We need a four-channel automated solid phase extractor for contract labs that test water and food. Today a technician stands at a manifold all day, and the four cartridges in a batch never run at the same rate. The machine should take at least 70 samples in 13 x 100 mm tubes, plus four racks of ordinary 1, 3 or 6 mL Luer cartridges, and collect into 14 x 90 or 15 x 85 mm tubes. It runs four solvents from 500 mL GL45 bottles and dries with house nitrogen. Cartridges see up to 2 bar, and making four closed connections at once can take 80 N. Aqueous and organic waste must leave separately.

It gets 1200 x 800 mm of bench with 1 m of clear height, everything included. Two people have to lift it there, so 70 kg at most. Supply is 220 V, 50 Hz, 300 W. Crossing the whole work area shouldn't take more than 3 s. It has to meet IEC 61010-1, so nothing that moves may press a hand with more than 150 N. These labs break glass: a full bottle lost inside must not reach the bench or the electrics.

We expect to build 200 a year, and I'd like the built cost under 12,000 euros, so be careful with tooling and with extra motors. We have our own sheet metal, welding, machining, printing and coating, and regular suppliers for mouldings, castings, extrusions, gaskets, boards and motion parts.

The designer's answer:

**What the samples and pressures ask for**

The hardest load comes from pressure. A 6 mL cartridge has a 12.7 mm bore, so 2 bar pushes its closure up with 127 mm² x 0.2 N/mm² = 25 N, or 101 N for four. Making the connections takes 80 N, or 20 N each. Both can act at the front row of a rack, far from any support at the back.

**Moving liquid evenly through four cartridges**

1. Each channel gets its own 10 mL syringe pump and six-way ceramic valve. A vacuum manifold can pull 1 bar at most, half of what is asked, and shares its flow unevenly. At 2.5 bar, where the pressure sensor stops the pump, the 14.6 mm plunger needs 167 mm² x 0.25 = 42 N, plus the drag of its seal. At full current the pump would stall at 300 N, twice what may press a hand, so its current is set to 45 %. It then gives 67 N and stalls at 135 N, which leaves 25 N for the drag.

2. Four 316 needles, 2.5 mm outside and 19 mm apart, enter through LDPE caps. Unguided, a needle is free over 208 mm and buckles at about 20 N, which leaves no margin over its 20 N share. A foot with four PTFE bushes therefore guides them. The free length becomes 196.5 mm with both ends held, and the buckling load about 88 N.

3. The foot also stops a slipping cap. It stands 5 mm over a 6 mL cap, whose sealing bead sits 9.5 mm deep, so 4.5 mm of engagement is left, or about 3.5 mm once pressure has opened the frame by 1 mm.

**Reaching over the racks without blocking them**

4. A cantilever arm runs along the back. A bridge would need a front rail, just where racks and drawers come out towards the user.

5. The arm's spine is a 15.5 x 50.8 mm bar of 6061. At the front row 101 N acts 221 mm beyond the root bracket and 121 mm to the side. Bending gives 0.03 mm and twist about 0.25 mm.

6. The 12 mm X beam alone would twist enough to lift the needles about 2.2 mm. A 101.6 x 38.1 x 4.76 mm tube screwed under it has some ten times its torsional stiffness. With the short bare ends of the beam counted, that leaves about 0.3 mm.

7. Two L-shaped 12.7 mm uprights and two cross rails close the force from beam to racks, so the sheet chassis stays out of it. Beam, tube, uprights and rails weigh about 9 kg in aluminium. Steel would add some 18 kg and break the 70 kg limit.

**Three screws with a limited push**

8. A belt with 40 mm of travel per turn gives Z at most 2π x 0.5 N·m / 0.04 m = 79 N, short of 80 N. All three arm axes use screws, with drive currents set so that each motor stalls below 150 N.

| Axis | Screw lead | Needed | Running | Stall |
|---|---|---|---|---|
| X | 20 mm | 14 N (7 kg at 2 m/s²) plus drag | 90 N | 124 N |
| Y | 10 mm | about 10 N to slide a carrier, plus drag | 70 N | 122 N |
| Z | 4 mm | 80 N | 90 N | 129 N |

9. X runs on two 15 mm rails 110 mm apart. The 101 N at the front needles, 451 mm ahead of the front rail, puts 101 x 451 / 110 = 414 N on the two rear blocks. Y has one 15 mm rail and Z one 12 mm rail. Steppers count from optical home switches; encoders are left out for cost.

**Racks that need no motors**

10. The cartridges stand in an acetal carrier that slides 121 mm between a drain trough and the collection tubes. The needles push it, and sprung balls hold it at both places. This saves four actuators.

11. Seventy tubes in four columns need 18 rows. Straight rows of 13.5 mm holes with 2 mm webs need 17 x 15.5 = 264 mm between end rows, and the rack has 255 mm. Staggered by 9.5 mm, rows fit at 12.7 mm pitch, which gives 80 places.

**Keeping solvent where it belongs**

12. The bottles stand in a welded steel tray. Below its hatch opening it is 19 mm deep and holds about 1.1 L round three remaining bottles.

13. Troughs and wash station drain into a sloping PP channel, and a diverter valve parts the two wastes. Two drip trays of about 180 mL, each with a leak sensor, lie under the syringes and under the loops.

14. Supply, two stop relays, drivers and board have their own box, into which the fan blows room air.

**How it is made at 200 a year**

- Shell, housing, rack frames and sheet covers: laser-cut, folded steel or 5052 sheet, powder coated. No large moulds.
- Uprights, rails and rack plate: laser-cut 6061, holes finished in jigs.
- Beam, carriages, bearing blocks, needle block and foot: milled 6061. Seat and outline are cut in one set-up on the bearing blocks.
- Carriers and drawers: milled acetal. Wash station, channel and drip trays: milled PP.
- Only the troughs (800 a year) and caps (12,800 a year) are injection moulded; both need draft or thin, even walls.
- Needles, guide rods, bushes and knobs: cut or turned from bar and tube. Arm cover: sawn from 6063 tube. Arm nose: printed PA12.
- Bought: pumps, valves, syringes, screws, rails, bearings, motors, drivers, supply, sensors, fittings and glass.

**Wires and lines over a moving arm**

- The Y wires run in a chain behind the housing's slot.
- Four liquid lines, the Z cable and the level lead cross in one braided sleeve, whose end is tied to the head so the fittings carry no pull.
- Leads to the back panel have slack, so the panel can be stood aside.

**Order of assembly**

1. Chassis, frame, then the pump panel with its pumps.
2. X stage on its beam, tube under it, then onto the uprights.
3. Y arm, pinned to the X carriage; slot cover; rear housing and lid.
4. Base shell with wash station, rack plate and channel, slid on from the front.
5. Racks, drawers and bottles.
6. Z column, cover, needle block and needles.
7. Loops, relief valves, electronics and the rear drip tray from the back, the front drip tray from the left; then the back panel.

Syringes are changed through two hatches with thumb screws. The front drip tray is lifted and drawn out to the left; the other comes out at the back.

**Check against the brief**

- 70 samples: met, 80. Four cartridge racks: met, with 28, 20 or 16 places each for 1, 3 or 6 mL; four racks of 6 mL serve 64 samples before a reload. The named tubes and bottles: met, with 14.5 and 15.5 mm holes and places for four 86 mm bottles.
- Drying with nitrogen: a regulator, a solenoid valve and a selector bring it to the needles; drying is to be tested.
- Bench 1200 x 800 mm: met without the hood asked for below. 867 mm over stop button and regulator knob, about 1.0 m with the hoses; 700 mm deep over the gas union, with the drawers shut, which leaves 100 mm for the gas hose and the mains and data plugs. The hood's front must stand ahead of the arm's nose and takes its share of these; whether it and its air duct fit is to be checked.
- Height 1 m: about 0.86 m over the sleeve's arch with the needles over the fourth rack. The arch rises as the column nears the sleeve's foot, so the worst pose is to be tested, with the hood over it.
- Mass 70 kg: met without the hood at the design mass of 55 kg. With all racks and glass I estimate 61 kg, and the hood may use up the 9 kg left; to be weighed together.
- 300 W: met by sum. 9 A x 24 V = 216 W leaves 84 W for losses.
- Crossing in 3 s: met with the needles raised. 435 mm at 200 mm/s takes 2.2 s, plus 0.1 s of ramps.
- 80 N to connect: to be tested. The 90 N at full speed rests on a screw efficiency of 40 %; at 36 % nothing is left to spare.
- 2 bar: to be tested. I estimate that the frame opens by about 1 mm at the front row.
- 150 N on a hand: missed. Alone, X stays below it at any screw efficiency, but Y and Z only near the efficiencies assumed: Z reaches 150 N at 47 % instead of 40 %, Y at 74 % instead of 60 %, so the stall forces must be measured and the currents set by them. X and Y stalling together can press with √(124² + 122²) = 174 N. At 45 % current each syringe plunger stalls at 135 N; its speed at 2.5 bar is to be tested. But the pump recess is open at the left, and two plungers, 98 mm apart, can press a hand put in there with 2 x 135 = 270 N. The arm needs a clear hood within the bench, the 1 m and the 9 kg left. It must close the recess's left end too, with a door for the front drip tray. Its doors, when opened, must drop the two stop relays, which stand in series so that one welded contact can't keep the arm live. The hood and its door switches aren't in the model that follows, and they hold up its release.
- Rest of IEC 61010-1: to be tested.
- Broken bottle: the tray holds 1.1 L against 0.5 L; its welds are to be tested for leaks. A syringe that cracks low down with its valve open to a bottle could siphon out more than a drip tray holds; that is to be tested too. A leak drops the stop relays, and valves fed through these would stay open to the bottles. Their drivers, on the pumps' boards, therefore have an input of their own, fed through the bus leads ahead of the relays, and turn all four valves to the selector when a leak sensor gets wet. A power cut in mid-stroke still leaves them as they stand, so they need a reserve of power that turns them, or drip trays that hold a full bottle. Outside the left wall the solvent lines hang down to about 14 mm above the bench, where a cut one would siphon its bottle out; they must be led above the bottles' level.
- Separate waste: not shown yet. There are two outlets, but what clings to the shared channel carries over unless it is rinsed before a switch; the controller must see to that, and the carry-over is to be measured.
- 12,000 euros: not costed; all parts and labour must be priced before release. Passive carriers, folded covers, few moulds and no encoders serve it; the hood, relief valves, second relay and the valve drivers' own input add to the bill.

Risks that stay open:

- The needles work in the open, and the column's edge stops 3 mm short of the end of the arm's slot. Only the stall limits guard a finger there, and a needle tip can pierce skin far below them. Neither is settled until the hood's closed doors keep hands out.
- Overpressure is stopped by sensor and pump. Should the sensor fail, the 135 N of a stalling plunger would make 8 bar, so a relief valve under each pressure sensor opens at 2.8 bar and empties into the rear drip tray. It guards only the needle's side of the six-way valve, so the controller must let a plunger rise only with that valve turned to the needle; this interlock isn't in the model yet. How far the pressure climbs past 2.8 bar at full speed is to be tested.
- The wall behind the slot stops splashes, not fumes. The hood would gather them, so it must be joined to the lab's extraction; the air flow is still to be worked out.
- Hydrocarbons and chlorinated solvents slowly swell PP, so troughs, channel and trays must be rinsed and not left standing full.

design.py (build123d, millimetres) builds the pieces and their assembly, and ends with product, the parts list, where each made piece names the folder of its shop programs. Its other words: bodies: what moves as one, the first standing still; joins: how the copies of a body hold; joints: a tree, each at 0 in the pose drawn; stops: copies that meet at the end of a range; couples: gears, screws, belts and cables; cables: drawn only; order: each copy with the way it comes from, and how far; show: about six seconds of the product at work; yearly: how many are made in a year; spec: the ratings, loads, sizes and flows of such a product; drives: what moves each axis; tools: tool points with their payload; unit: two parts of one bought reducer or screw. Part 1 of 5:

FILE: design.py
"""Four-channel solid phase extractor: a screw-driven XYZ arm over five racks, fed by four syringe pumps."""

import math
from collections import Counter
from functools import cache
from itertools import product as every

from build123d import *


# ---------------------------------------------------------------- Sizes
UP, DOWN, LEFT, RIGHT, FORE, AFT = (0, 0, 1), (0, 0, -1), (-1, 0, 0), (1, 0, 0), (0, -1, 0), (0, 1, 0)
CUT = Mode.SUBTRACT

# Stock sheet and threads
T, TRAY_T, CHASSIS_T, RACK_T = 1.21, 1.52, 1.9, 3.04
BEND_R, CHASSIS_R, RACK_R = 1.6, 2, 4
SETBACK = BEND_R + T
SEAM = 0.1  # gap of a welded seam
PORT = 6.35  # 1/4-28 UNF flat-bottom liquid port
PITCH = {2.5: 0.45, 3: 0.5, 4: 0.7, 5: 0.8, 6: 1, PORT: 0.907, 8: 1.25, 10: 1}
CLEAR = {2.5: 2.9, 3: 3.4, 4: 4.5, 5: 5.5, 6: 6.6, 8: 9}
COUNTERBORE = {3: 6, 4: 8, 5: 10, 6: 11}
CLINCH_HOLE = {2.5: 4.2, 3: 4.2, 4: 5.4}
STANDOFF_HOLE = {3: 4.2, 4: 7.1}
LEAD_IN, TIGHT, SLIP = 0.4, -0.02, 0.02  # a dowel is pressed into one piece and slips into the other
NIP = 0.15  # a fixed bearing pair stands proud of its seat, so that the retainer clamps it
LAND, LAND_PLAY = 1, 0.02  # rails and bearing blocks lie between milled lands of this height, with this play a side

# Base shell
HALF, FRONT, BACK = 405, -340, 340
SKIRT, DECK, LEAN = 15, 242, 12.5
SLOPE = math.tan(math.radians(LEAN))
CORNER = 24
BASE_BACK = 117
BAY_X, BAY_BACK, BAY_R, SILL = (-123, 353), 83, 18, 104
BEVEL_W, BEVEL_ANGLE = 17, 30
BEVEL_H = BEVEL_W * math.tan(math.radians(BEVEL_ANGLE))
BEVEL_SETBACK = SETBACK * math.tan(math.radians(BEVEL_ANGLE / 2))
WALL_TOP = 231
BOTTLE_BAY = (-370, -156), (-268, 86)
BOTTLE_FLOOR = 89
BOTTLES = [(-291, -203), (-202, -221), (-303, -100), (-208, -112)]
WASTE_NOTCH, WASTE_Y, WASTE_Z = (-133, 26), (-90, -8), 54
SKIRT_SCREWS, SKIRT_FLANGE = [(-247, -319), (247, -319)], 670
HATCH_X, HATCH_Z, HATCH_LAP, HATCH_SCREW_Z = (-335, -177), (108, 212), 4, 222  # in the bottle tray
CORNER_HATCH_X, CORNER_HATCH_Y = 25, 40  # the bay's hatch runs round its left corner, from this x on the back wall to this y on the side
HATCH_HOLES = [(x + side * 9, BOTTLE_BAY[1][1], HATCH_SCREW_Z) for x, side in zip(HATCH_X, (1, -1))] + [(x, BAY_BACK, HATCH_SCREW_Z) for x in (BAY_X[0] + BAY_R + 12, CORNER_HATCH_X - 9)]
BAY_SCREW = (BAY_X[0], -296, 122)
STOP = (-215, 190)  # on the left wall, beside the front

# Chassis
CHASSIS_TOP = SKIRT + T + 8
CHASSIS_Z = CHASSIS_TOP - CHASSIS_T
CHASSIS_HALF = HALF - 2
TOWER_SCREWS = [(x, y) for x in (-391, 391) for y in (215, 305)]
PANEL_FEET, LOOP_FEET, TRAY_FEET = [(-256, 190), (-60, 190)], [(-346, 320), (34, 320)], [(90, 322), (260, 322)]
EARTH, BOND, BACK_EARTH, TOWER_EARTH, BASE_EARTH = (312, 56), (362, 190), (366, 90), (190, 110), (310, 160)
DIVERTER, DIVERTER_Z, DIVERTER_H = (180, -54), CHASSIS_Z + 25, 22  # raised, so that the waste runs downhill all the way
DIVERTER_HOLES = [(0, -18), (0, 18)]
DIVERTER_POSTS = [(DIVERTER[0] + x, DIVERTER[1] + y) for x, y in DIVERTER_HOLES]

# Rear housing
TOWER_Y, TOWER_TOP = 118, 500
INNER, BACK_IN = HALF - T, BACK - T
SLOT_X, SLOT_Z = (-247, 316), (402, 470)
RECESS_X, RECESS_Y, RECESS_TOP = 38, 175, 324
GAUGE, REGULATOR, LAMP_X, LAMP_Z = (324, 302), (161, 269), 358, (450, 425)
WING_Y, WING_Z = 143, (442, 410)  # the upper screw holds the lid, the lower one the slot cover
SLEEVE_FOOT = (-24, 320)
BACK_X, BACK_Z = (-280, 0, 280), (12.5, 489)
APRON_W, APRON_Z = 752, 5.5
FAN, INLET, GAS_INLET, DATA_PORT, WET_VENTS = (190, 240), (296, 125), (372, 269), (270, 180), [(-158, 72), (-158, 430)]
FAN_PITCH, INLET_PITCH = 71.5, 36

# Racks
RACK_PITCH, RACK_W, RACK_Z, RACK_H = 92.5, 90, 107, 185
RACK_X = [-70.5 + k * RACK_PITCH for k in range(5)]
RACK_Y, RACK_L = -300, 275.04
RACK_IN = (RACK_T, RACK_L - RACK_T)
PLATE_T = 4.76
FLOOR_Z = RACK_Z - PLATE_T
RACK_PINS, GUIDE_PINS, PIN_D = (36, 255), (20, 70, 120), 6  # from the rack's front
GUIDE_SHANK, GUIDE_NECK, GUIDE_HEAD = 5, 2.6, 9
NEEDLE_PITCH = 19
COLUMNS = [(k - 1.5) * NEEDLE_PITCH for k in range(4)]
WINDOW_W, WINDOW_TOP = 76, 121
ROD_D, ROD_L, ROD_CHAMFER, ROD_THREAD, ROD_X, ROD_Z = 6.35, RACK_IN[1] - RACK_IN[0], 0.3, (3, 7), 41, 169.5
ROD_HOLE = 3.1  # drilled close round the M3 screws, so the rods' spacing holds within 0.2
GROOVE_H, GROOVE_X = ROD_D + 0.2, {-1: ROD_X - ROD_D / 2 - 0.3, 1: ROD_X - ROD_D / 2 - 0.05}  # by side: a carrier rides on its right rod
FRICTION_Y, PLUNGER_COLLAR, DETENT_R, DETENT_DEPTH = (-66, 66), (5.6, 1), 2.5, 0.3
SAMPLE_SLOTS, SHELVES, SHELF_T = (29.5, 59.5, 119, 170), (84, 105, 155), 1.9
SAMPLE_ROWS = [(NEEDLE_PITCH / 4 * (-1) ** k, 21 + 12.7 * k) for k in range(20)]
SAMPLES = [(x + shift, y) for shift, y in SAMPLE_ROWS for x in COLUMNS]
CARRIER_W, CARRIER_L = 86, 148
CARRIER_Y = (RACK_IN[0] + CARRIER_L / 2, RACK_IN[1] - CARRIER_L / 2)
CARRIER_TRAVEL = CARRIER_Y[1] - CARRIER_Y[0]
DETENT_Y = CARRIER_L / 2 - FRICTION_Y[1] - 0.3  # from a rod's end: just beyond the ball, so it draws the carrier against the frame
DRAWER_FRONT, DRAWER_W, DRAWER_H, DRAWER_Y, KNOB_Z, KNOB_D = 69, 75, 47, (9, 139), 20, 30
KNOB_T, KNOB_HUB, KNOB_EDGE, KNOB_STUD, KNOB_RELIEF = 10, (16, 3), 1.5, (5, 12), (3.9, 2)
PIN_GROOVE, GROOVE_MOUTH, GROOVE_PLAY = 4.6, 20, 0.2
MAGNET_Y = GUIDE_PINS[1] - 2.5  # the magnet lies short of the middle pin, and draws the drawer onto the front one
# By cartridge size in mL: rows, their pitch, the carrier's hole and top above its rods, the drawer's hole and its floor
FORMATS = {1: (7, 16.5, 7.6, 13, 14.5, 9.5), 3: (5, 24.5, 11.1, 13, 15.5, 9.5), 6: (4, 32, 15.5, 16.5, 15.5, 17)}
FITTED, LOADED = (1, 1, 6, 3), (0, 2, 3)
# By size again: the cartridge's bore, outside, flange and length under it, and how deep the cap's bead sits in it
CARTRIDGE = {1: (5.7, 7.2, 11, 65, 13), 3: (8.9, 10.7, 14.5, 74, 13), 6: (12.7, 15, 18, 73, 9.5)}
CAP_T, CAP_WALL, CAP_TIGHT, CAP_TAB, CAP_HOLE = 2, 0.8, 0.15, (5, 4), 2.3
TROUGH_W, TROUGH_L, TROUGH_H, TROUGH_WALL, TROUGH_Y, TROUGH_DRAFT = 74, 128, 102, 2, 207, 1
TROUGH_LOW, TROUGH_FALL, SPIGOT_D, SPIGOT_BORE = 2, 5, 8.5, 6  # the floor falls to the spigot by this angle
TROUGH_RIBS, RIB_W, RIB_T, RIB_KEY = (-40, 40), 56, 1.4, 16
DRAIN_D, DRAIN_BORE, DRAIN_COLLAR, DRAIN_L, DRAIN_TIGHT, DRAIN_MOUTH = 14, 11, (16, 4.5), 11, 0.08, 12.5
WASH, WASH_H, WASH_SECTION, BASIN_DEPTH = (RACK_X[2], 10), 164, (84, 36, 4), 20
WELL_D, WELL_BORE, WELL_L, WELL_MOUTH = 12.7, 4.76, 108, 10  # PTFE tube, 1/2 x 3/16 inch
WELL_HOLE, WELL_SEAT, WELL_LEAD = 12.6, 100, (11.7, 2)
WASH_HOLES = [(-32, 8), (32, 8)]
WASH_WELLS, WASH_DRAIN = [(x, -7) for x in COLUMNS], (0, 8)
CHANNEL_Y, CHANNEL_W, CHANNEL_H, CHANNEL_RIM = RACK_Y + TROUGH_Y, 44, 26, 10
GUTTER_X, GUTTER_W, GUTTER_R, GUTTER_DEPTH = (RACK_X[1] - 11, RACK_X[4] + 11), 18, 7, 18
GUTTER_SLOPE, GUTTER_FALL = (35, 300), 6  # from the sump at the outlet to the far end
GASKET_T = 1.5
CHANNEL_SCREWS, CHANNEL_OUT, CHANNEL_IN = [(13 + 74 * k, y) for k in range(5) for y in (-17.5, 17.5)], RACK_X[1], (WASH[0], -10.5)
HOSE_D = 8  # the waste hoses inside are FEP, 8 x 6

# Frame: two L-shaped uprights carry the X beam, and two rails between their legs carry the racks
UPRIGHT_X, UPRIGHT_T, UPRIGHT_Y = (-360, 338), 12.7, (RECESS_Y + T, 305)
UPRIGHT_SCREWS, UPRIGHT_DOWEL, UPRIGHT_TIES = (195, 293), 215, (120, 280)
BETWEEN = UPRIGHT_X[0] + UPRIGHT_T / 2, UPRIGHT_X[1] - UPRIGHT_T / 2
LEG_FRONT, LEG_TOP, LEG_FEET, LEG_SCREWS = -300, BOTTLE_FLOOR - T, (-220, 290), (80, 195)
LEG_WINDOWS, WINDOW_Z = ((-275, -230), (-210, -130), (-118, -36), (-15, 70), (90, 174)), (40, 72)
CROSS_Y, CROSS_T, CROSS_TOP, CROSS_STEP = (-290, -24), 9.53, FLOOR_Z - T, -135
CROSS_ENDS, CROSS_FEET, PLATE_SCREWS = (36, 76), (-120, 100), (-100, 68, 160, 315)
CROSS_WINDOWS, CROSS_WINDOW_W, CROSS_NOTCH = [-285 + 110 * k for k in range(6)], 85, (30, 81)
TUBE_W, TUBE_H, TUBE_WALL, TUBE_R = 101.6, 38.1, 4.76, 0.8
TUBE_SCREWS, TUBE_TIES = [(-331 + 80 * k, y) for k in range(9) for y in (194, 264)], [(-250, 308), (-20, 308)]

# X stage
X_RANGE = (-286, 149)  # 3.75 beyond the first sample tube; the arm stops 25 or more from both ends of the slot, which leaves room for a finger
BEAM_X, BEAM_Y, BEAM_TOP, BEAM_T = (-375, 350), (161, 305), 345, 12
X_RAIL_Y, X_RAIL_START, X_RAIL_L = (180, 290), -248.5, 540
X_SCREW_Y, X_SCREW_Z, X_LEAD, X_MOTOR_L = 262, 388, 20, 41
X_CARRIAGE, X_CARRIAGE_Y, X_CARRIAGE_T = (40, 140), (163, 307), 9.5
X_BLOCKS = (61, 119)
X_FIXED, X_END, X_MOTOR = (-271, -249), (292, 308), (-320, -310)
X_FEET = 22  # screws under the blocks, to each side of the screw's axis
X_NUT, X_NUT_FEET = (75, 105), [(x, y) for x in (7, 23) for y in (-21.5, 21.5)]
X_NUT_HOLES = [(0, 16 * math.cos(math.radians(a)), 16 * math.sin(math.radians(a))) for a in (30, 150, 210, 330)]  # SFS1220: PCD 32
X_NUT_FLANGE = 10
X_RETAINER = 16
COVER_Y, COVER_SCREW_Z, SEAM_Z = 226, 392, 419
HOOD_HOLES = [(232 - 288 * k, COVER_Y, 438) for k in range(3)]
CHAIN_Y, CHAIN_D, CHAIN_FLOOR, BEAM_EDGE_SCREWS = (126, 158), 12, 375, (-280, -140, 0)
CHAIN_FOOT, CHAIN_END, CHAIN_LINK = 10, 64.5, 14  # the fixed and the moving end, and the length of an end link
CHAIN_HOLES = [(CHAIN_LINK / 2, y) for y in (-7, 7)]
PEDESTAL_HALF = X_SCREW_Y - COVER_Y - T
X_HOME, CLIP_Y = 334, 7.5

# Profile rails: rail width and height, hole pitch, counterbore depth; block width, length, height, holes across and along
MGN15, MGN12 = (15, 10, 40, 4.5, 32, 42, 16, 25, 20), (12, 8, 25, 4.5, 27, 34.7, 13, 20, 15)
NEMA17, NEMA23 = 31, 47.14  # hole squares
X_PLATE_Z = BEAM_TOP + MGN15[6]
X_PLATE_TOP = X_PLATE_Z + X_CARRIAGE_T

# Y and Z stages share their drive end. In a stage's frame x points away from the rail, y runs along the
# screw toward the motor, and the origin lies on the screw at the inner face of the bearing block
AXIS_H, STAGE_HALF, MOTOR_HALF, STAGE_FEET = 28, 18, 21, 10
BLOCK_T, END_T, MOTOR_FACE, MOTOR_PLATE_T = 16, 8, 61, 8
RETAINER_SCREWS, NUT_SCREWS, BUFFER_T, NUT_FLANGE, END_SHOULDER = 12.5, 11.5, 4, 4, 2.5
FLAG_HOLES = [(-7, -19.5), (5, -19.5)]
HOME_Y, HOME_HOLES = -5, (-7, -15)
HOME_Z = STAGE_HALF + T / 2

# Y arm
Y_RANGE, Y_LEAD = (-133, 170), 10
ARM_Z, ARM_RIGHT, ARM_W, ARM_H, ARM_WALL = 433, 140, 63.5, 57.15, 1.6
ARM_LEFT, ARM_Y, NOSE_Y = ARM_RIGHT - ARM_W, (-332, 125), -340
ARM_SLOT_Y, ARM_SLOT_H, ARM_SLOT_R = -269, 19, 2
SPINE_T, SPINE_H, SPINE_END = 15.5, 50.8, 200
SPINE_X = ARM_LEFT + ARM_WALL
Y_SCREW_X = SPINE_X + SPINE_T + AXIS_H
ROOT_X, ROOT_Y, ROOT_H, ROOT_HEEL, ROOT_PAD = 52.7, (-50, 222), 56, 165, 38
ROOT_NECK, NECK_Y, LIP_Y = CHAIN_END, (90, 146), 76  # the bracket is set back where it passes the housing's front
ROOT_FACE = ARM_LEFT - 0.7  # room for the arm cover, its coat and the tolerance of its wall
ARM_SLOTS = {1: (ARM_SLOT_Y, ARM_SLOT_H), -1: (ROOT_Y[0] - 2, ROOT_PAD + 1)}  # by side: front end and height
ROOT_SCREWS, NECK_SCREWS, ROOT_DOWELS = [(y, z) for y in (-35, 196) for z in (-12, 12)], [(130, z) for z in (-12, 12)], (-22, 165)
HEEL_X, HEEL_SCREWS, HEEL_DOWELS = 64.5, (180, 208), [(60, 170), (60, 217)]
ARM_COVER_SCREWS, NOSE_SCREW = [(y, z) for y in (-270, -70) for z in (-18, 18)], -328
X_FLAG_SCREWS, ROOT_TOP = (178, 192), ARM_Z + ROOT_H / 2
Y_CARRIAGE_L, Y_CARRIAGE_X, Y_BLOCKS, TONGUE = 94.5, (-12, 9.5), (-73.5, -23), (184, 28, 15)  # the tongue stops 26.5 short of its slot's end
TONGUE_SCREWS, TONGUE_DOWELS = (157, 170), (148, 179)

# Z column
Z_RANGE, Z_LEAD = (-156, 4), 4  # the needle block stops 25.5 over the bushes, which leaves room for a finger
Z_X, COLUMN_X, COLUMN_Y, COLUMN_TOP = RACK_X[3], (142, 231), (-133, -72), 641
COLUMN_WAIST, COLUMN_KNEE, COLUMN_SLOT = 183, 423.5, (16, 319, 553)
BACKPLATE_T = 9.5
BACKPLATE_Y = COLUMN_Y[1] - BACKPLATE_T
Z_SCREW_Y = BACKPLATE_Y - AXIS_H
FOOT_TOP, FOOT_T, FOOT_W, FOOT_SCREWS, FOOT_DOWELS = 311, 10, 74, (-8, 8), (-17, 17)
COLUMN_SCREWS, WAIST_SCREW, COLUMN_SOCKET = (490, 620), 340, (163, -102)
Z_CARRIAGE_L, Z_CARRIAGE_X, Z_BLOCK, NECK = 54, (-15, 12), -19.5, (14, 24.5, 27.5)
NECK_R, INSULATOR_T = 2, 1.5
NEEDLE_Y = RACK_Y + CARRIER_Y[1] - 1.5 * FORMATS[6][1]
HEAD_W, HEAD_Y, HEAD_Z = 80, (-162.5, -135.5), (496, 536)
HEAD_SCREWS, SET_SCREW_Z, PROBE_X, HOLDER_X = (505, 515), 516, 19, -19
NEEDLE_D, NEEDLE_BORE, NEEDLE_L, PORT_DEPTH, FITTING_L, BUSH_D = 2.5, 1.3, 226, 8, 7, 6
NEEDLE_TIP, BUSH_L, BUSH_COLLAR, BUSH_NOSE, BUSH_RELIEF = (1.8, 2), FOOT_T - 0.5, (8, 2), (6, 3.5), (4.7, 2)  # diameter and length
NEEDLE_HEAD = 5.3, PORT_DEPTH + 2 * PITCH[PORT] - FITTING_L  # it fills the port from its floor to the fitting
BUSH_BORE, LINE_D = NEEDLE_D + 0.1, 3.2  # all liquid lines are FEP, 1/8 inch with a bore of 2

# Where the stages lie; each carriage's nut flange meets its buffer at the end of the range
Y_NUT_FACE = -(BUFFER_T + NUT_FLANGE + Y_RANGE[1])
Z_NUT_FACE = -(BUFFER_T + NUT_FLANGE + Z_RANGE[1])
Y_ORIGIN = BACKPLATE_Y - Y_NUT_FACE
Y_SPAN = Y_RANGE[1] - Y_RANGE[0] + Y_CARRIAGE_L + 2 * BUFFER_T + NUT_FLANGE
Z_SPAN = Z_RANGE[1] - Z_RANGE[0] + Z_CARRIAGE_L + 2 * BUFFER_T + NUT_FLANGE
Z_ORIGIN = FOOT_TOP + Z_SPAN
NECK_Z = Z_ORIGIN + Z_NUT_FACE - NECK[1] / 2
Y_STAGE = Pos(Y_SCREW_X, Y_ORIGIN, ARM_Z)
Z_STAGE = Location(Plane((Z_X, Z_SCREW_Y, Z_ORIGIN), x_dir=FORE, z_dir=LEFT))
Y_RAIL, Z_RAIL = (-406.5, 400), (-224, 220)  # start and length

PUMP_X, PUMP_Y, VALVE_Z, STROKE = [-305 + 98 * k for k in range(4)], RECESS_Y + T, 242, 60
PUMP_HOLES = [(x, 0, z) for x in (-24, 24) for z in (-50, -190)]
VALVE_R, VALVE_Y, VALVE_FACE = 22, -26, -40
VALVE_PORTS = (180, 120, 60, 0, 240, 300)  # four solvents, the selector, the needle
VALVE_SCREWS = [(18 * math.cos(math.radians(a)), 18 * math.sin(math.radians(a))) for a in (150, 330)]
PLUNGER_END, PLUNGER_BUTTON, VALVE_BACK, PUMP_BOARD, VALVE_LEAD_Z = -125, 10, 50, 84, (8, -30)
LINE_HOLE, LINE_HOLES, LEAD_HOLE = 10, [(x + 39, 170) for x in PUMP_X], (-345, 110)
LOOP_Y, LOOP_Z, SENSOR_Z, SELECTOR, GAS_VALVE = 290, 90, 215, (-256, 270), (-60, 270)
RELIEF_PORT, RELIEF_L = (-7, 10, -12), 20  # under each pressure sensor, clear of its screws
LOOP_HOLES, SMALL_EARS, SELECTOR_EARS = (((-10, 0, z), (10, 0, -z)) for z in (0, 17, 26))
EAR_T, SPOOL_T = 3, 8
DRIP_L, DRIP_W, DRIP_H, DRIP_WALL = 368, 40, 18, 3
LEAK_X, LEAK_D, LEAK_H, SUMP = -166, 24, 12, 1  # a leak sensor stands in a sump at one end of its tray
FRONT_DRIP, REAR_DRIP = (-160, PUMP_Y + VALVE_Y), (-156, LOOP_Y + 24)
DRIP_STOPS = [(FRONT_DRIP[0] + x, FRONT_DRIP[1] - DRIP_W / 2 - 4) for x in (-150, 150)]

# Electronics
TRAY_X, TRAY_Y, TRAY_TOP = (52, 328), 225, 291
SUPPLY, RELAY, DRIVER_X, DRIVER_Z, BOARD = (168, 98), (298, (57, 111)), (75, 105, 135), 243, (240, 234)  # two stop relays, one over the other
SUPPLY_HOLES = [(x, 0, z) for x in (-75, 75) for z in (-25, 25)]
RELAY_HOLES, DRIVER_HOLES = [(0, 0, -20), (0, 0, 20)], [(0, 0, -35), (0, 0, 35)]
BOARD_W, BOARD_H, BOARD_R, BOARD_T, BOARD_LIFT = 150, 100, 2, 1.6, 10
BOARD_HOLES = [(x, y) for x in (-70, 0, 70) for y in (-45, 45)]
SOCKET_ROW = 35  # the middles of the keyed sockets, in two rows
SOCKETS = {**{name: (x, SOCKET_ROW) for name, x in (("z driver", 58), ("y driver", 41), ("x driver", 24), ("sleeve", 8), ("y home", -10), ("x home", -25), ("stop", -40), ("lamps", -55))},
           **{name: (x, -SOCKET_ROW) for name, x in (("sensors", 55), ("bus", 37), ("gas", 23), ("fan", 11), ("diverter", -1), ("relay", -13), ("power", -30), ("data", -55))}}
FUSE_BLOCK, FUSE_BLOCK_SIZE, FUSE_HOLES = (112, 178), (100, 22, 36), ((-45, 0, 0), (45, 0, 0))
FUSES = dict(zip(("selector", "left pumps", "right pumps", "x driver", "y driver", "z driver"), (13 * (k - 3) for k in range(6))))  # along the block
FUSE_FEED, FUSE_TERMINALS, FUSE_BLADES = 39, 13, (3.8, 7, 11)
GROMMET_HOLE, SIDE_GROMMETS, FACE_GROMMETS = 18, [(275, 165), (308, 160)], [(173, 169), (298, 170)]
TOP_GROMMETS = [(x, 319) for x in (DRIVER_X[0], DRIVER_X[2], 280)]


# ---------------------------------------------------------------- Features, used inside BuildPart
def both(size, middle=0):
    return middle - size / 2, middle + size / 2


def grid(xs, ys, zs):
    return list(every(*(v if isinstance(v, (list, tuple)) else [v] for v in (xs, ys, zs))))


def level(points, z):
    return [(x, y, z) for x, y in points]


def on(point, normal):
    return Location(Plane(point, z_dir=normal))


def rounded(u, v, r):
    return [(u[0], v[0], r), (u[1], v[0], r), (u[1], v[1], r), (u[0], v[1], r)]


def block(x, y, z, mode=Mode.ADD):
    with Locations((min(x), min(y), min(z))):
        Box(*(abs(b - a) for a, b in (x, y, z)), align=Align.MIN, mode=mode)


def prism(axis, corners, span, mode=Mode.ADD):
    """An outline in (y, z), (x, z) or (x, y), extruded along x, y or z. A corner's third number is its radius."""
    plane, way = {"x": (Plane.YZ, RIGHT), "y": (Plane.XZ, AFT), "z": (Plane.XY, UP)}[axis] if isinstance(axis, str) else (axis, axis.z_dir)
    with BuildSketch(Plane(plane.origin + Vector(way) * span[0], plane.x_dir, plane.z_dir)) as outline:
        Polygon(*(c[:2] for c in corners), align=None)
        for u, v, r in (c for c in corners if len(c) == 3 and c[2]):
            fillet(outline.vertices().sort_by_distance((u, v, 0))[0], r)
    extrude(outline.sketch, span[1] - span[0], dir=way, mode=mode)


def folded(axis, corners, span, t=T, r=BEND_R):
    """A bent strip of sheet. The corners trace one face, and the metal lies to their left."""
    points = [Vector(*c) for c in corners]
    lefts = [Vector(UP).cross(b - a).normalized() for a, b in zip(points, points[1:])]
    near, far = [], []
    for point, before, after in zip(points, lefts[:1] + lefts, lefts + lefts[-1:]):
        turn = before.cross(after).Z
        other = point + (before + after) * (t / (1 + before.dot(after)))
        radii = (0, 0) if abs(turn) < 1e-6 else (r + t, r) if turn > 0 else (r, r + t)
        near.append((point.X, point.Y, radii[0]))
        far.append((other.X, other.Y, radii[1]))
    prism(axis, near + far[::-1], span)


def turned(profile, mode=Mode.ADD, at=Location()):
    """Revolves an outline of (diameter, z) about z. A corner's third number is its radius."""
    with BuildSketch(Plane.XZ) as half:
        Polygon(*((c[0] / 2, c[1]) for c in profile), align=None)
        for d, z, r in (c for c in profile if len(c) == 3):
            fillet(half.vertices().sort_by_distance((d / 2, z, 0))[0], r)
    add(at * revolve(half.sketch, Axis.Z, mode=Mode.PRIVATE), mode=mode)


def boss(points, normal, d, height, mode=Mode.ADD):
    with Locations(*(on(p, normal) for p in points)):
        Cylinder(d / 2, height, align=(Align.CENTER, Align.CENTER, Align.MIN), mode=mode)


def drill(points, normal, d, depth):
    """Holes into the face that looks along normal."""
    with Locations(*(on(p, normal) for p in points)):
        Cylinder(d / 2, depth, align=(Align.CENTER, Align.CENTER, Align.MAX), mode=CUT)


def tap(points, normal, m, depth):
    """Blind threads; the core hole runs two pitches further."""
    drill(points, normal, m, depth)
    drill(points, normal, round(m - PITCH[m], 1 if m > 3 else 2), depth + 2 * PITCH[m])


def countersink(points, normal, d, top):
    with Locations(*(on(p, normal) for p in points)):
        Cone(d / 2, top / 2, (top - d) / 2, align=(Align.CENTER, Align.CENTER, Align.MAX), mode=CUT)


def seat(points, normal, d, depth):
    """A reamed or bored fit with its lead-in."""
    drill(points, normal, d, depth)
    countersink(points, normal, d, d + 2 * LEAD_IN)


def counterbore(points, normal, m, sunk, depth):
    drill(points, normal, COUNTERBORE[m], sunk)
    drill(points, normal, CLEAR[m], depth)


def hexagon(across, z, mode=Mode.ADD):
    with BuildSketch(Plane.XY.offset(z[0])) as flats:
        RegularPolygon(across / 2, 6, major_radius=False)
    extrude(flats.sketch, z[1] - z[0], mode=mode)


def lands(face, way, middle, width, along, wide):
    """Two low ribs on a face that looks along x or y, which locate a part of this width between them."""
    for side in (-1, 1):
        across = middle + side * (width / 2 + LAND_PLAY), middle + side * wide / 2
        block(*(((face, face + LAND), along, across) if way == RIGHT else (across, (face, face - LAND), along)))


def face_y(z):
    """The leaning front of the base at a height."""
    return FRONT + (z - SKIRT) * SLOPE


def rail_holes(size, start, length):
    count = round(length / size[2])
    return [start + length / 2 + (k - (count - 1) / 2) * size[2] for k in range(count)]


def block_holes(size, middles):
    """Across and along a rail, for guide blocks at these places."""
    return [(across, middle + along) for middle in middles for across in both(size[7]) for along in both(size[8])]


def places(size):
    rows, pitch = FORMATS[size][:2]
    return [(x, (k - (rows - 1) / 2) * pitch) for k in range(rows) for x in COLUMNS]


def around(middle, holes, y):
    """Holes of a unit that stands at middle = (x, z) on an upright panel."""
    return [(middle[0] + x, y, middle[1] + z) for x, _, z in holes]


X_RAIL_HOLES = grid(rail_holes(MGN15, X_RAIL_START, X_RAIL_L), X_RAIL_Y, BEAM_TOP)
X_BLOCK_HOLES = [(x, y + across) for y in X_RAIL_Y for across, x in block_holes(MGN15, X_BLOCKS)]
X_FOOT_HOLES = [(sum(span) / 2, y) for span in (X_FIXED, X_END, X_MOTOR) for y in both(2 * X_FEET, X_SCREW_Y)]
X_NUT_FOOT_HOLES = [(X_NUT[0] + x, X_SCREW_Y + y) for x, y in X_NUT_FEET]
COVER_HOLES = grid([sum(X_FIXED) / 2, sum(X_END) / 2], COVER_Y, COVER_SCREW_Z)
X_FLAG_Z = ARM_Z - SPINE_H / 2 - T
X_HOME_HOLES = grid([X_HOME + h for h in HOME_HOLES], COVER_Y, X_FLAG_Z + T / 2)
DRIVE_FEET = [(y, z) for y in (BLOCK_T / 2, MOTOR_FACE - MOTOR_PLATE_T / 2) for z in both(2 * STAGE_FEET)]
Y_FEET = DRIVE_FEET + [(-Y_SPAN - END_T / 2, z) for z in both(2 * STAGE_FEET)]
STAGE_HOME_HOLES = grid(-AXIS_H, [HOME_Y + h for h in HOME_HOLES], HOME_Z)
PUMP_SCREWS = [p for x in PUMP_X for p in around((x, VALVE_Z), PUMP_HOLES, RECESS_Y)]
LOOP_SCREWS = [p for x in PUMP_X for p in around((x, LOOP_Z), LOOP_HOLES, LOOP_Y)]
EAR_SCREWS = [p for unit in [*((x, SENSOR_Z) for x in PUMP_X), GAS_VALVE] for p in around(unit, SMALL_EARS, LOOP_Y)] + around(SELECTOR, SELECTOR_EARS, LOOP_Y)
DRIVER_SCREWS = [p for x in DRIVER_X for p in around((x, DRIVER_Z), DRIVER_HOLES, TRAY_Y)] + [p for z in RELAY[1] for p in around((RELAY[0], z), RELAY_HOLES, TRAY_Y)] + around(FUSE_BLOCK, FUSE_HOLES, TRAY_Y)
BOARD_POSTS = [(BOARD[0] + x, TRAY_Y, BOARD[1] + z) for x, z in BOARD_HOLES]
FAN_HOLES = grid(both(FAN_PITCH), 0, both(FAN_PITCH))
INLET_HOLES = grid(both(INLET_PITCH), 0, 0)
DRAINS = [(x, CHANNEL_Y) for x in RACK_X[1:]]
CHANNEL_HOLES = [(x, CHANNEL_Y + y) for x, y in CHANNEL_SCREWS]
FEET, LEG_HOLES = list(every(UPRIGHT_X, LEG_FEET)), list(every(UPRIGHT_X, LEG_SCREWS))
CROSS_HOLES, PLATE_HOLES = list(every(CROSS_FEET, CROSS_Y)), list(every(PLATE_SCREWS, CROSS_Y))
PANEL_TIES = [(x, RECESS_Y, z) for x, z in TUBE_TIES]
CHAIN_SCREWS = {end: [(end + x, sum(CHAIN_Y) / 2 + y) for x, y in CHAIN_HOLES] for end in (CHAIN_FOOT, CHAIN_END)}
PIN_PLACES = [(x, RACK_Y + y) for x in RACK_X for y in RACK_PINS]


# ---------------------------------------------------------------- Chassis and base shell
def make_chassis():
    """The pan under the frame. Its rear flange points down, so that the electronics and the loops slide straight out."""
    rim, side, back = CHASSIS_Z + 20, CHASSIS_HALF, BACK_IN - CHASSIS_T
    with BuildPart() as chassis:
        folded("y", [(-side, rim), (-side, CHASSIS_Z), (side, CHASSIS_Z), (side, rim)], (-300, 330), CHASSIS_T, CHASSIS_R)
        folded("x", [(-332, rim - 4), (-332, CHASSIS_Z), (back, CHASSIS_Z), (back, APRON_Z)], both(APRON_W), CHASSIS_T, CHASSIS_R)
        prism("x", [(-108, rim), (40, rim), (40, 72, 12), (-108, 72, 12)], (side - CHASSIS_T, side))  # lug for the waste outlets
        drill(grid(side, WASTE_Y, WASTE_Z), RIGHT, 12.2, CHASSIS_T)
        drill(grid(BACK_X, BACK_IN, BACK_Z[0]), AFT, CLINCH_HOLE[4], CHASSIS_T)
        for points, d in ((FEET + LEG_HOLES, CLEAR[6]), (CROSS_HOLES + PANEL_FEET, CLEAR[4]), ([BOND], 4),
                          (SKIRT_SCREWS + DIVERTER_POSTS + DRIP_STOPS, STANDOFF_HOLE[4]), (TOWER_SCREWS + LOOP_FEET + TRAY_FEET, CLINCH_HOLE[4])):
            drill(level(points, CHASSIS_TOP), UP, d, CHASSIS_T)
        for x, y in (((-300, -90), (-250, -60)), ((-10, 290), (-250, -90)), ((30, 200), (0, 90))):  # hand holes to the drains and lines
            prism("z", rounded(x, y, 20), (CHASSIS_Z, CHASSIS_TOP), CUT)
    return chassis.part


@cache
def make_upright():
    """Post and leg are one plate, so the needles' force closes through it from the beam to the racks."""
    top, (front, back) = BEAM_TOP - BEAM_T, UPRIGHT_Y
    with BuildPart() as upright:
        outline = [(LEG_FRONT, CHASSIS_TOP), (back, CHASSIS_TOP), (back, top), (front, top), (front, LEG_TOP, 3), (LEG_FRONT, LEG_TOP, 3)]
        prism("x", outline, both(UPRIGHT_T))
        for z in ((LEG_TOP, 170), (188, top - 30)):
            prism("x", rounded((front + 22, back - 22), z, 14), both(UPRIGHT_T), CUT)
        for y in LEG_WINDOWS:  # for hoses and leads; the front drip tray leaves through the last
            prism("x", rounded(y, WINDOW_Z, 8), both(UPRIGHT_T), CUT)
        drill(grid(UPRIGHT_T / 2, CROSS_Y, CROSS_ENDS), RIGHT, CLEAR[5], UPRIGHT_T)
        tap(grid(0, UPRIGHT_SCREWS, top), UP, 6, 14)
        tap(grid(0, LEG_FEET + LEG_SCREWS, CHASSIS_TOP), DOWN, 6, 16)
        tap(grid(0, front, UPRIGHT_TIES), FORE, 4, 9)
        seat([(0, UPRIGHT_DOWEL, top)], UP, 5 + TIGHT, 10.5)
    return upright.part


@cache
def make_cross_rail():
    """The bottle tray lies on its low part and the bay floor on its high part; the wash hose passes its notch."""
    (left, right), (notch, floor) = BETWEEN, CROSS_NOTCH
    with BuildPart() as rail:
        outline = [(left, CHASSIS_TOP), (right, CHASSIS_TOP), (right, CROSS_TOP, 2), (CROSS_STEP, CROSS_TOP, 2), (CROSS_STEP, LEG_TOP, 3), (left, LEG_TOP)]
        prism("y", outline, both(CROSS_T))
        prism("y", rounded(both(notch, WASH[0]), (floor, CROSS_TOP + 10), 5), both(CROSS_T), CUT)
        for x in CROSS_WINDOWS:
            prism("y", rounded(both(CROSS_WINDOW_W, x), WINDOW_Z, 8), both(CROSS_T), CUT)
        for x, way in ((left, LEFT), (right, RIGHT)):
            tap(grid(x, 0, CROSS_ENDS), way, 5, 14)
        tap(grid(PLATE_SCREWS, 0, CROSS_TOP), UP, 4, 12)
        tap(grid(CROSS_FEET, 0, CHASSIS_TOP), DOWN, 4, 12)
    return rail.part


def make_hatch():
    """The first two syringes lie behind it. Their thumb screws face it, 14 over the sill when the plungers are up."""
    back = BOTTLE_BAY[1][1]
    with BuildPart() as hatch:
        prism("y", rounded((HATCH_X[0] - HATCH_LAP, HATCH_X[1] + HATCH_LAP), (HATCH_Z[0] - HATCH_LAP, WALL_TOP - 2), 4), (back - T, back))
        drill(HATCH_HOLES[:2], AFT, CLEAR[3], T)
    return hatch.part


def make_corner_hatch():
    """It follows the bay's corner, behind which the third syringe stands; the fourth lies behind its right end."""
    left, front, right = BAY_X[0] + 0.3, CORNER_HATCH_Y - HATCH_LAP, CORNER_HATCH_X + HATCH_LAP
    z = HATCH_Z[0] - HATCH_LAP, WALL_TOP - 2
    with BuildPart() as hatch:
        folded("z", [(right, BAY_BACK), (left, BAY_BACK), (left, front)], z, r=BAY_R - T)
        ends = hatch.faces().sort_by(Axis.X)[-1].edges().filter_by(Axis.Y) + hatch.faces().sort_by(Axis.Y)[0].edges().filter_by(Axis.X)
        fillet(ends, 4)
        drill(HATCH_HOLES[2:], AFT, CLEAR[3], T)
    return hatch.part


def make_base_skin():
    lean = Plane((0, FRONT, SKIRT)).rotated((-LEAN, 0, 0))
    bevel = [(BAY_X[1], DECK - BEVEL_H), (BAY_X[1] + BEVEL_W, DECK), (BAY_X[0] - BEVEL_W, DECK), (BAY_X[0], DECK - BEVEL_H)]
    with BuildPart() as skin:
        folded(lean, [(-HALF, 520), (-HALF, CORNER), (CORNER - HALF, 0), (HALF - CORNER, 0), (HALF, CORNER), (HALF, 520)], (-20, 360))
        block(both(2 * HALF + 2), (FRONT - 1, BASE_BACK), (SKIRT, DECK), Mode.INTERSECT)
        prism("y", [(BAY_X[0], SILL, 8), (BAY_X[1], SILL, 8), *bevel], (FRONT, face_y(DECK) + 10), CUT)
        notch = [(WASTE_NOTCH[0], SKIRT), (WASTE_NOTCH[0], 66, 5), (WASTE_NOTCH[1], 66, 5), (WASTE_NOTCH[1], CHASSIS_Z - T), (BASE_BACK, CHASSIS_Z - T), (BASE_BACK, SKIRT)]
        prism("x", notch, (INNER - 1, HALF), CUT)
        drill([(-HALF, *STOP)], LEFT, 22.3, T)
        block(both(SKIRT_FLANGE + 3), (FRONT - 1, FRONT + 5), (SKIRT, SKIRT + 5), CUT)
        folded("x", [(face_y(SKIRT + 10), SKIRT + 10), (FRONT, SKIRT), (SKIRT_SCREWS[0][1] + 8, SKIRT)], both(SKIRT_FLANGE))  # reaches under the chassis
        drill(level(SKIRT_SCREWS, SKIRT), DOWN, CLEAR[4], T)
    return skin.part


def make_deck():
    front, side = face_y(DECK) + T + 2 * SEAM, INNER - SEAM
    corner = CORNER - 0.5
    reach = BEVEL_W + BEVEL_SETBACK
    lip = DECK - BEVEL_H
    with BuildPart() as deck:
        outline = [(corner - side, front), (side - corner, front), (side, front + corner + 0.6), (side, BASE_BACK), (-side, BASE_BACK), (-side, front + corner + 0.6)]
        prism("z", outline, (DECK - T, DECK))
        prism("z", rounded((BAY_X[0] - reach, BAY_X[1] + reach), (FRONT - 50, BAY_BACK + reach), BAY_R + reach), (DECK - T, DECK), CUT)
        prism("z", rounded(*BOTTLE_BAY, 3), (DECK - T, DECK), CUT)
        folded("y", [(BAY_X[0], lip), (BAY_X[0] - BEVEL_W, DECK), (BAY_X[0] - BEVEL_W - 5, DECK)], (front, BAY_BACK - BAY_R))
        folded("y", [(BAY_X[1] + BEVEL_W + 5, DECK), (BAY_X[1] + BEVEL_W, DECK), (BAY_X[1], lip)], (front, BAY_BACK - BAY_R))
        folded("x", [(BAY_BACK + BEVEL_W + 5, DECK), (BAY_BACK + BEVEL_W, DECK), (BAY_BACK, lip)], (BAY_X[0] + BAY_R, BAY_X[1] - BAY_R))
    return deck.part


@cache
def make_bay_corner():
    """Carries the bevel round a rear corner of the rack bay; it is welded in and ground flush."""
    outer = BAY_R + BEVEL_W + BEVEL_SETBACK - SEAM
    with BuildPart() as corner:
        turned([(2 * BAY_R, 0), (2 * outer, 0), (2 * outer, DECK - WALL_TOP), (2 * (BAY_R + BEVEL_W), DECK - WALL_TOP), (2 * BAY_R, DECK - WALL_TOP - BEVEL_H)])
        block((SEAM, outer), (SEAM, outer), (0, DECK - WALL_TOP), Mode.INTERSECT)
    return corner.part


def make_bay_wall():
    behind = T + SEAM
    with BuildPart() as wall:
        folded("z", [(BAY_X[0], FRONT), (BAY_X[0], BAY_BACK), (BAY_X[1], BAY_BACK), (BAY_X[1], FRONT)], (FLOOR_Z, WALL_TOP), r=BAY_R)
        prism("x", [(FRONT - 1, FLOOR_Z), (face_y(FLOOR_Z) + behind, FLOOR_Z), (face_y(WALL_TOP) + behind, WALL_TOP), (FRONT - 1, WALL_TOP)], both(2 * HALF), CUT)
        drill([(BASE_EARTH[0], BAY_BACK, BASE_EARTH[1])], FORE, 4, T)
        drill([BAY_SCREW], RIGHT, CLINCH_HOLE[3], T)
        block((BAY_X[0] - T, BAY_X[0] + BAY_R), (BAY_BACK - BAY_R, BAY_BACK + T), HATCH_Z, CUT)  # the hatch's opening
        prism("x", rounded((CORNER_HATCH_Y, BAY_BACK), HATCH_Z, 8), (BAY_X[0] - T, BAY_X[0]), CUT)
        prism("y", rounded((BAY_X[0], CORNER_HATCH_X), HATCH_Z, 8), (BAY_BACK, BAY_BACK + T), CUT)
        drill(HATCH_HOLES[2:], FORE, CLINCH_HOLE[3], T)
    return wall.part


def make_bay_floor():
    x, front, back = (BAY_X[0] - 3, BAY_X[1] + 3), face_y(FLOOR_Z) + T + SEAM, BAY_BACK + 3
    with BuildPart() as floor:
        prism("z", [(x[0], front), (x[1], front), (x[1], back, BAY_R + 3), (x[0], back, BAY_R + 3)], (FLOOR_Z - T, FLOOR_Z))
        drill(level(PLATE_HOLES + CHANNEL_HOLES + [(WASH[0] + u, WASH[1] + v) for u, v in WASH_HOLES], FLOOR_Z), UP, CLEAR[4], T)
        drill(level(DRAINS + [(WASH[0] + WASH_DRAIN[0], WASH[1] + WASH_DRAIN[1])], FLOOR_Z), UP, 16, T)
    return floor.part


def make_bottle_tray():
    left, right = BOTTLE_BAY[0][0] - T, BOTTLE_BAY[0][1] + T
    floor, rim = BOTTLE_FLOOR - T, DECK - T
    with BuildPart() as tray:
        folded("y", [(left, rim), (left, floor), (right, floor), (right, rim)], BOTTLE_BAY[1])
    return tray.part


def make_tray_end():
    width = BOTTLE_BAY[0][1] - BOTTLE_BAY[0][0] + 2 * T
    with BuildPart() as end:
        prism("y", [(-width / 2, 0, SETBACK), (width / 2, 0, SETBACK), (width / 2, DECK - BOTTLE_FLOOR), (-width / 2, DECK - BOTTLE_FLOOR)], both(T))
    return end.part


def make_tray_back():
    with BuildPart() as back:
        add(Pos(sum(BOTTLE_BAY[0]) / 2, BOTTLE_BAY[1][1] + T / 2, BOTTLE_FLOOR - T) * make_tray_end())
        prism("y", rounded(HATCH_X, HATCH_Z, 8), (BOTTLE_BAY[1][1], BOTTLE_BAY[1][1] + T), CUT)
        drill(HATCH_HOLES[:2], FORE, CLINCH_HOLE[3], T)
    return back.part


def pillar(d, length, edge, thread):
    """A round bar, tapped at both ends."""
    with BuildPart() as bar:
        turned([(0, 0), (d - 2 * edge, 0), (d, edge), (d, length - edge), (d - 2 * edge, length), (0, length)])
        tap([(0, 0, length)], UP, *thread)
        tap([(0, 0, 0)], DOWN, *thread)
    return bar.part


def make_rack_plate():
    with BuildPart() as plate:
        prism("z", rounded((BAY_X[0] + 3, BAY_X[1] - 3), (RACK_Y - 12, CROSS_Y[1] + 12), 5), (FLOOR_Z, RACK_Z))
        for x in RACK_X:
            prism("z", rounded(both(56, x), (RACK_Y + 50, CHANNEL_Y - 30), 8), (FLOOR_Z, RACK_Z), CUT)
        seat(level(DRAINS, RACK_Z), UP, DRAIN_D, PLATE_T)
        seat(level(PIN_PLACES, RACK_Z), UP, PIN_D + TIGHT, PLATE_T)
        drill(level(PLATE_HOLES + CHANNEL_HOLES, RACK_Z), UP, CLEAR[4], PLATE_T)
        countersink(level(PLATE_HOLES + CHANNEL_HOLES, RACK_Z), UP, CLEAR[4], 9)
    return plate.part


@cache
def make_drain_bush():
    """Lines the way through rack plate, bay floor and gasket. The trough's spigot ends inside its collar."""
    shank, (collar, top) = DRAIN_D + DRAIN_TIGHT, DRAIN_COLLAR
    with BuildPart() as bush:
        turned([(DRAIN_BORE, -DRAIN_L), (shank - 2, -DRAIN_L), (shank, 1 - DRAIN_L), (shank, 0), (collar, 0), (collar, top), (DRAIN_MOUTH, top),
                (DRAIN_BORE, top - (DRAIN_MOUTH - DRAIN_BORE) / 2)])
    return bush.part


def make_wash_station():
    """The wells stand 8 over the basin's floor, so what overflows from one runs to the drain and not into the next."""
    basin, (width, depth, corner) = WASH_H - BASIN_DEPTH, WASH_SECTION
    with BuildPart() as station:
        prism("z", rounded(both(width), both(depth), corner), (0, WASH_H))
        prism("z", rounded(both(76), both(29), 4), (basin, WASH_H), CUT)
        drill(level(WASH_WELLS, basin), UP, WELL_HOLE, WELL_SEAT)
        for d, deep in ((11, 80), (9, basin)):
            drill(level([WASH_DRAIN], basin), UP, d, deep)
        drill(level([WASH_DRAIN], 0), DOWN, 10, 10)  # M10 x 1
        tap(level(WASH_HOLES, 0), DOWN, 4, 12)
    return station.part


@cache
def make_wash_well():
    """Deeper than a sample tube, it holds 1.4 mL round the needle, which feeds it from the bottom: one stroke of 10 mL changes it seven times.
    The needle reaches within 1 of the floor, and draws it empty after a run."""
    funnel = WELL_L - (WELL_MOUTH - WELL_BORE) / 2
    with BuildPart() as well:
        turned([(WELL_BORE, 0), (WELL_LEAD[0], 0), (WELL_D, WELL_LEAD[1]), (WELL_D, WELL_L), (WELL_MOUTH, WELL_L), (WELL_BORE, funnel)])
    return well.part


def channel_outline():
    return rounded((GUTTER_X[0] - CHANNEL_RIM, GUTTER_X[1] + CHANNEL_RIM), both(CHANNEL_W), 4)


def gutter(fall):
    """The room for the waste; its floor falls toward the outlet."""
    high, (sump, end) = GUTTER_FALL - GUTTER_DEPTH, GUTTER_SLOPE
    with BuildPart() as room:
        prism("z", rounded(GUTTER_X, both(GUTTER_W), GUTTER_R), (high - fall, 0))
        if fall:
            prism("y", [(sump, high - fall), (GUTTER_X[1], high - fall), (GUTTER_X[1], high), (end, high)], both(GUTTER_W), CUT)
    return room.part


def make_waste_channel(fall=GUTTER_FALL):
    """The gasket closes it, so waste that backs up rises in the drain bushes, where it is seen."""
    with BuildPart() as channel:
        prism("z", channel_outline(), (-CHANNEL_H, 0))
        add(gutter(fall), mode=CUT)
        drill([(CHANNEL_OUT, 0, -CHANNEL_H)], DOWN, 10, CHANNEL_H - GUTTER_DEPTH)  # M10 x 1
        drill([(CHANNEL_IN[0], CHANNEL_W / 2, CHANNEL_IN[1])], AFT, 10, (CHANNEL_W - GUTTER_W) / 2)
        tap(level(CHANNEL_SCREWS, 0), UP, 4, 12)
    return channel.part


def make_channel_gasket():
    """No solvent swells it. It covers the channel's whole top and grips the bushes, and keeps the waste off the bay floor.
    Nothing else lies between floor and channel, so the ten screws bear on it alone; they have 3.5 of thread to spare."""
    with BuildPart() as gasket:
        prism("z", channel_outline(), (0, GASKET_T))
        drill(grid(RACK_X[1:], 0, 0), DOWN, DRAIN_D, GASKET_T)
        drill(level(CHANNEL_SCREWS, 0), DOWN, CLEAR[4], GASKET_T)
    return gasket.part

# ---------------------------------------------------------------- Rear housing
def make_tower_cover():
    bottom = CHASSIS_Z - T
    with BuildPart() as cover:
        folded("z", [(-HALF, BACK), (-HALF, TOWER_Y), (HALF, TOWER_Y), (HALF, BACK)], (bottom + SETBACK, TOWER_TOP))
        block((-HALF, RECESS_X), (TOWER_Y, RECESS_Y), (bottom, RECESS_TOP), CUT)
        block((RECESS_X, HALF), (TOWER_Y, TOWER_Y + SETBACK + 1), (bottom, 80), CUT)  # clears the chassis
        block((RECESS_X, UPRIGHT_X[1] + UPRIGHT_T), (TOWER_Y, TOWER_Y + T), (bottom, CROSS_TOP + 2), CUT)  # clears the frame
        block((INNER, HALF), (TOWER_Y, TOWER_Y + 5), (bottom + SETBACK, 78.5))
        folded("y", [(HALF - 26, bottom), (HALF, bottom), (HALF, bottom + 10)], (TOWER_Y, BACK))
        folded("y", [(-HALF, bottom + 10), (-HALF, bottom), (26 - HALF, bottom)], (RECESS_Y, BACK))
        drill(level(TOWER_SCREWS, bottom), DOWN, CLEAR[4], T)
        prism("y", rounded(SLOT_X, SLOT_Z, 1.5), (TOWER_Y, TOWER_Y + T), CUT)
        drill([(GAUGE[0], TOWER_Y, GAUGE[1])], FORE, 40.5, T)
        drill(grid(LAMP_X, TOWER_Y, LAMP_Z), FORE, 8.2, T)
        drill([(HALF, *REGULATOR)], RIGHT, 30.5, T)
        drill(grid(HALF, WING_Y, WING_Z), RIGHT, CLEAR[4], 2 * HALF)
    return cover.part


def make_tower_lid():
    """Five screws free it; under it lie the Y motor, the X chain, the X switch and the screws of the arm's heel."""
    front, tab, relief = TOWER_Y + T + 0.3, WING_Z[0] - 10, SETBACK + 0.5
    with BuildPart() as lid:
        folded("x", [(BACK_IN, TOWER_TOP - 19), (BACK_IN, TOWER_TOP), (front, TOWER_TOP), (front, TOWER_TOP - 12)], both(2 * (INNER - relief)))
        folded("y", [(INNER, tab), (INNER, TOWER_TOP), (-INNER, TOWER_TOP), (-INNER, tab)], (front + relief, BACK_IN - relief))
        prism("x", [(WING_Y + 20, tab), (BACK, tab), (BACK, TOWER_TOP - 15), (WING_Y + 20, TOWER_TOP - 15, 5)], both(2 * HALF), CUT)
        drill([(*SLEEVE_FOOT, TOWER_TOP)], UP, 20, T)
        drill(grid(BACK_X, BACK_IN, BACK_Z[1]), AFT, CLINCH_HOLE[4], T)
        drill([(INNER, WING_Y, WING_Z[0])], RIGHT, CLINCH_HOLE[4], 2 * INNER)
    return lid.part


def make_back_panel():
    side = INNER - 0.3
    with BuildPart() as panel:
        folded("z", [(side, BACK - 15), (side, BACK), (-side, BACK), (-side, BACK - 15)], (46, TOWER_TOP - 22))
        block(both(2 * (side - SETBACK)), (BACK_IN, BACK), (CHASSIS_Z + 2, TOWER_TOP - 0.5))
        block(both(APRON_W), (BACK_IN, BACK), (APRON_Z, CHASSIS_Z + 2))
        drill(grid(BACK_X, BACK, BACK_Z) + around(FAN, FAN_HOLES, BACK), AFT, CLEAR[4], T)
        drill(around(INLET, INLET_HOLES, BACK), AFT, CLEAR[3], T)
        prism("y", rounded(both(27.5, INLET[0]), both(47.5, INLET[1]), 2), (BACK_IN, BACK), CUT)
        drill([(GAS_INLET[0], BACK, GAS_INLET[1])], AFT, 12.2, T)
        drill([(x, BACK, z) for x, z in (EARTH, BACK_EARTH)], AFT, 4, T)
        drill([(DATA_PORT[0], BACK, DATA_PORT[1])], AFT, 22.3, T)
        with BuildSketch(Plane.XZ.offset(-BACK)):
            with Locations((SUPPLY[0], SUPPLY[1])):
                with GridLocations(10, 50, 18, 2):
                    SlotOverall(40, 4, rotation=90)
            with Locations(*WET_VENTS):  # the wet side breathes by itself, with the power off too
                with GridLocations(12, 0, 26, 1):
                    SlotOverall(50, 5, rotation=90)
            for offset in range(-32, 33, 8):  # fan grille
                with Locations((FAN[0] + offset, FAN[1])):
                    SlotOverall(round(2 * math.sqrt(38 ** 2 - offset ** 2)), 5, rotation=90)
        extrude(amount=T, mode=CUT)
    return panel.part


def make_pump_panel():
    left, front = 2.5 - CHASSIS_HALF, TOWER_Y + T + 0.3
    with BuildPart() as panel:
        folded("x", [(front, RECESS_TOP), (RECESS_Y, RECESS_TOP), (RECESS_Y, CHASSIS_TOP + SETBACK)], (left, RECESS_X - BEND_R - 1))
        folded("x", [(RECESS_Y, CHASSIS_TOP + 10), (RECESS_Y, CHASSIS_TOP), (RECESS_Y + 25, CHASSIS_TOP)], (-340, RECESS_X - BEND_R - 1))
        folded("z", [(RECESS_X - 10, RECESS_Y), (RECESS_X, RECESS_Y), (RECESS_X, front)], (CHASSIS_TOP + SETBACK + 1, RECESS_TOP - BEND_R - 1))
        drill(grid(PUMP_X, RECESS_Y, VALVE_Z), FORE, 50, T)
        for x in PUMP_X:
            prism("y", rounded(both(26, x), (VALVE_Z - 203, VALVE_Z), 3), (RECESS_Y, PUMP_Y), CUT)
        drill(PUMP_SCREWS, FORE, CLEAR[3], T)
        drill(grid(UPRIGHT_X[0], RECESS_Y, UPRIGHT_TIES) + PANEL_TIES, FORE, CLEAR[4], T)
        prism("y", rounded(both(UPRIGHT_T + 3, UPRIGHT_X[0]), (0, LEG_TOP + 5), 2), (RECESS_Y, PUMP_Y), CUT)
        drill([(x, RECESS_Y, z) for x, z in [*LINE_HOLES, LEAD_HOLE]], FORE, LINE_HOLE, T)
        drill(level(PANEL_FEET, CHASSIS_TOP), DOWN, CLINCH_HOLE[4], T)
    return panel.part


def make_slot_cover():
    """With the hood it is the grey wall behind the slot, which keeps splashes and fingers from the X screw."""
    with BuildPart() as cover:
        folded("z", [(INNER, WING_Y - 16), (INNER, COVER_Y + T), (-INNER, COVER_Y + T), (-INNER, WING_Y - 16)], (378, WING_Z[1] + 15))
        block(both(2 * (INNER - 6)), (COVER_Y, COVER_Y + T), (WING_Z[1] + 15, 455))
        drill([(INNER, WING_Y, WING_Z[1])], RIGHT, CLINCH_HOLE[4], 2 * INNER)
        drill(COVER_HOLES, FORE, CLEAR[4], T)
        drill(X_HOME_HOLES, FORE, CLINCH_HOLE[2.5], T)
        drill(HOOD_HOLES, FORE, CLINCH_HOLE[3], T)
    return cover.part


def make_slot_hood():
    """The lid lies on its flange."""
    top = TOWER_TOP - 2 * T
    with BuildPart() as hood:
        folded("x", [(COVER_Y, SEAM_Z), (COVER_Y, top), (COVER_Y + 18, top)], both(2 * (INNER - 6)))
        drill(HOOD_HOLES, AFT, CLEAR[3], T)
    return hood.part


def make_chain_tray():
    with BuildPart() as tray:
        folded("x", [(BEAM_Y[0], BEAM_TOP - BEAM_T), (BEAM_Y[0], CHAIN_FLOOR), (CHAIN_Y[0] - 2, CHAIN_FLOOR)], (BEAM_EDGE_SCREWS[0] - 20, CHAIN_FOOT + 20))
        drill(grid(BEAM_EDGE_SCREWS, BEAM_Y[0], BEAM_TOP - BEAM_T / 2), AFT, CLEAR[4], T)
        drill(level(CHAIN_SCREWS[CHAIN_FOOT], CHAIN_FLOOR), UP, CLINCH_HOLE[3], T)
    return tray.part


def make_loop_bracket():
    """All its units are screwed on from the open back, into clinch nuts."""
    face, ends = LOOP_Y + TRAY_T, (LOOP_FEET[0][0] - 6, LOOP_FEET[1][0] + 6)
    with BuildPart() as bracket:
        folded("x", [(LOOP_Y, 250), (LOOP_Y, CHASSIS_TOP), (REAR_DRIP[1] + DRIP_W / 2, CHASSIS_TOP)], ends, TRAY_T)
        prism("y", [(-322, 250), (ends[1], 250), (ends[1], 306, 5), (-322, 306, 5)], (LOOP_Y, face))
        drill(LOOP_SCREWS + EAR_SCREWS, FORE, CLINCH_HOLE[3], TRAY_T)
        drill([(x, LOOP_Y, z) for x, z in LINE_HOLES], FORE, LINE_HOLE, TRAY_T)
        drill(level(LOOP_FEET, CHASSIS_TOP), DOWN, CLEAR[4], TRAY_T)
    return bracket.part


@cache
def make_drip_tray():
    """It holds 180 mL. One lies under the syringes and valves, and is lifted 20 and drawn out to the left with the plungers up;
    one lies under the loops, sensors and selector, and slides out at the back. Each takes its leak sensor along, on a slack lead."""
    with BuildPart() as tray:
        prism("z", rounded(both(DRIP_L), both(DRIP_W), 4), (0, DRIP_H))
        prism("z", rounded(both(DRIP_L - 2 * DRIP_WALL), both(DRIP_W - 2 * DRIP_WALL), 7), (DRIP_WALL, DRIP_H), CUT)
        drill([(LEAK_X, 0, DRIP_WALL)], UP, LEAK_D + 1, SUMP)
    return tray.part
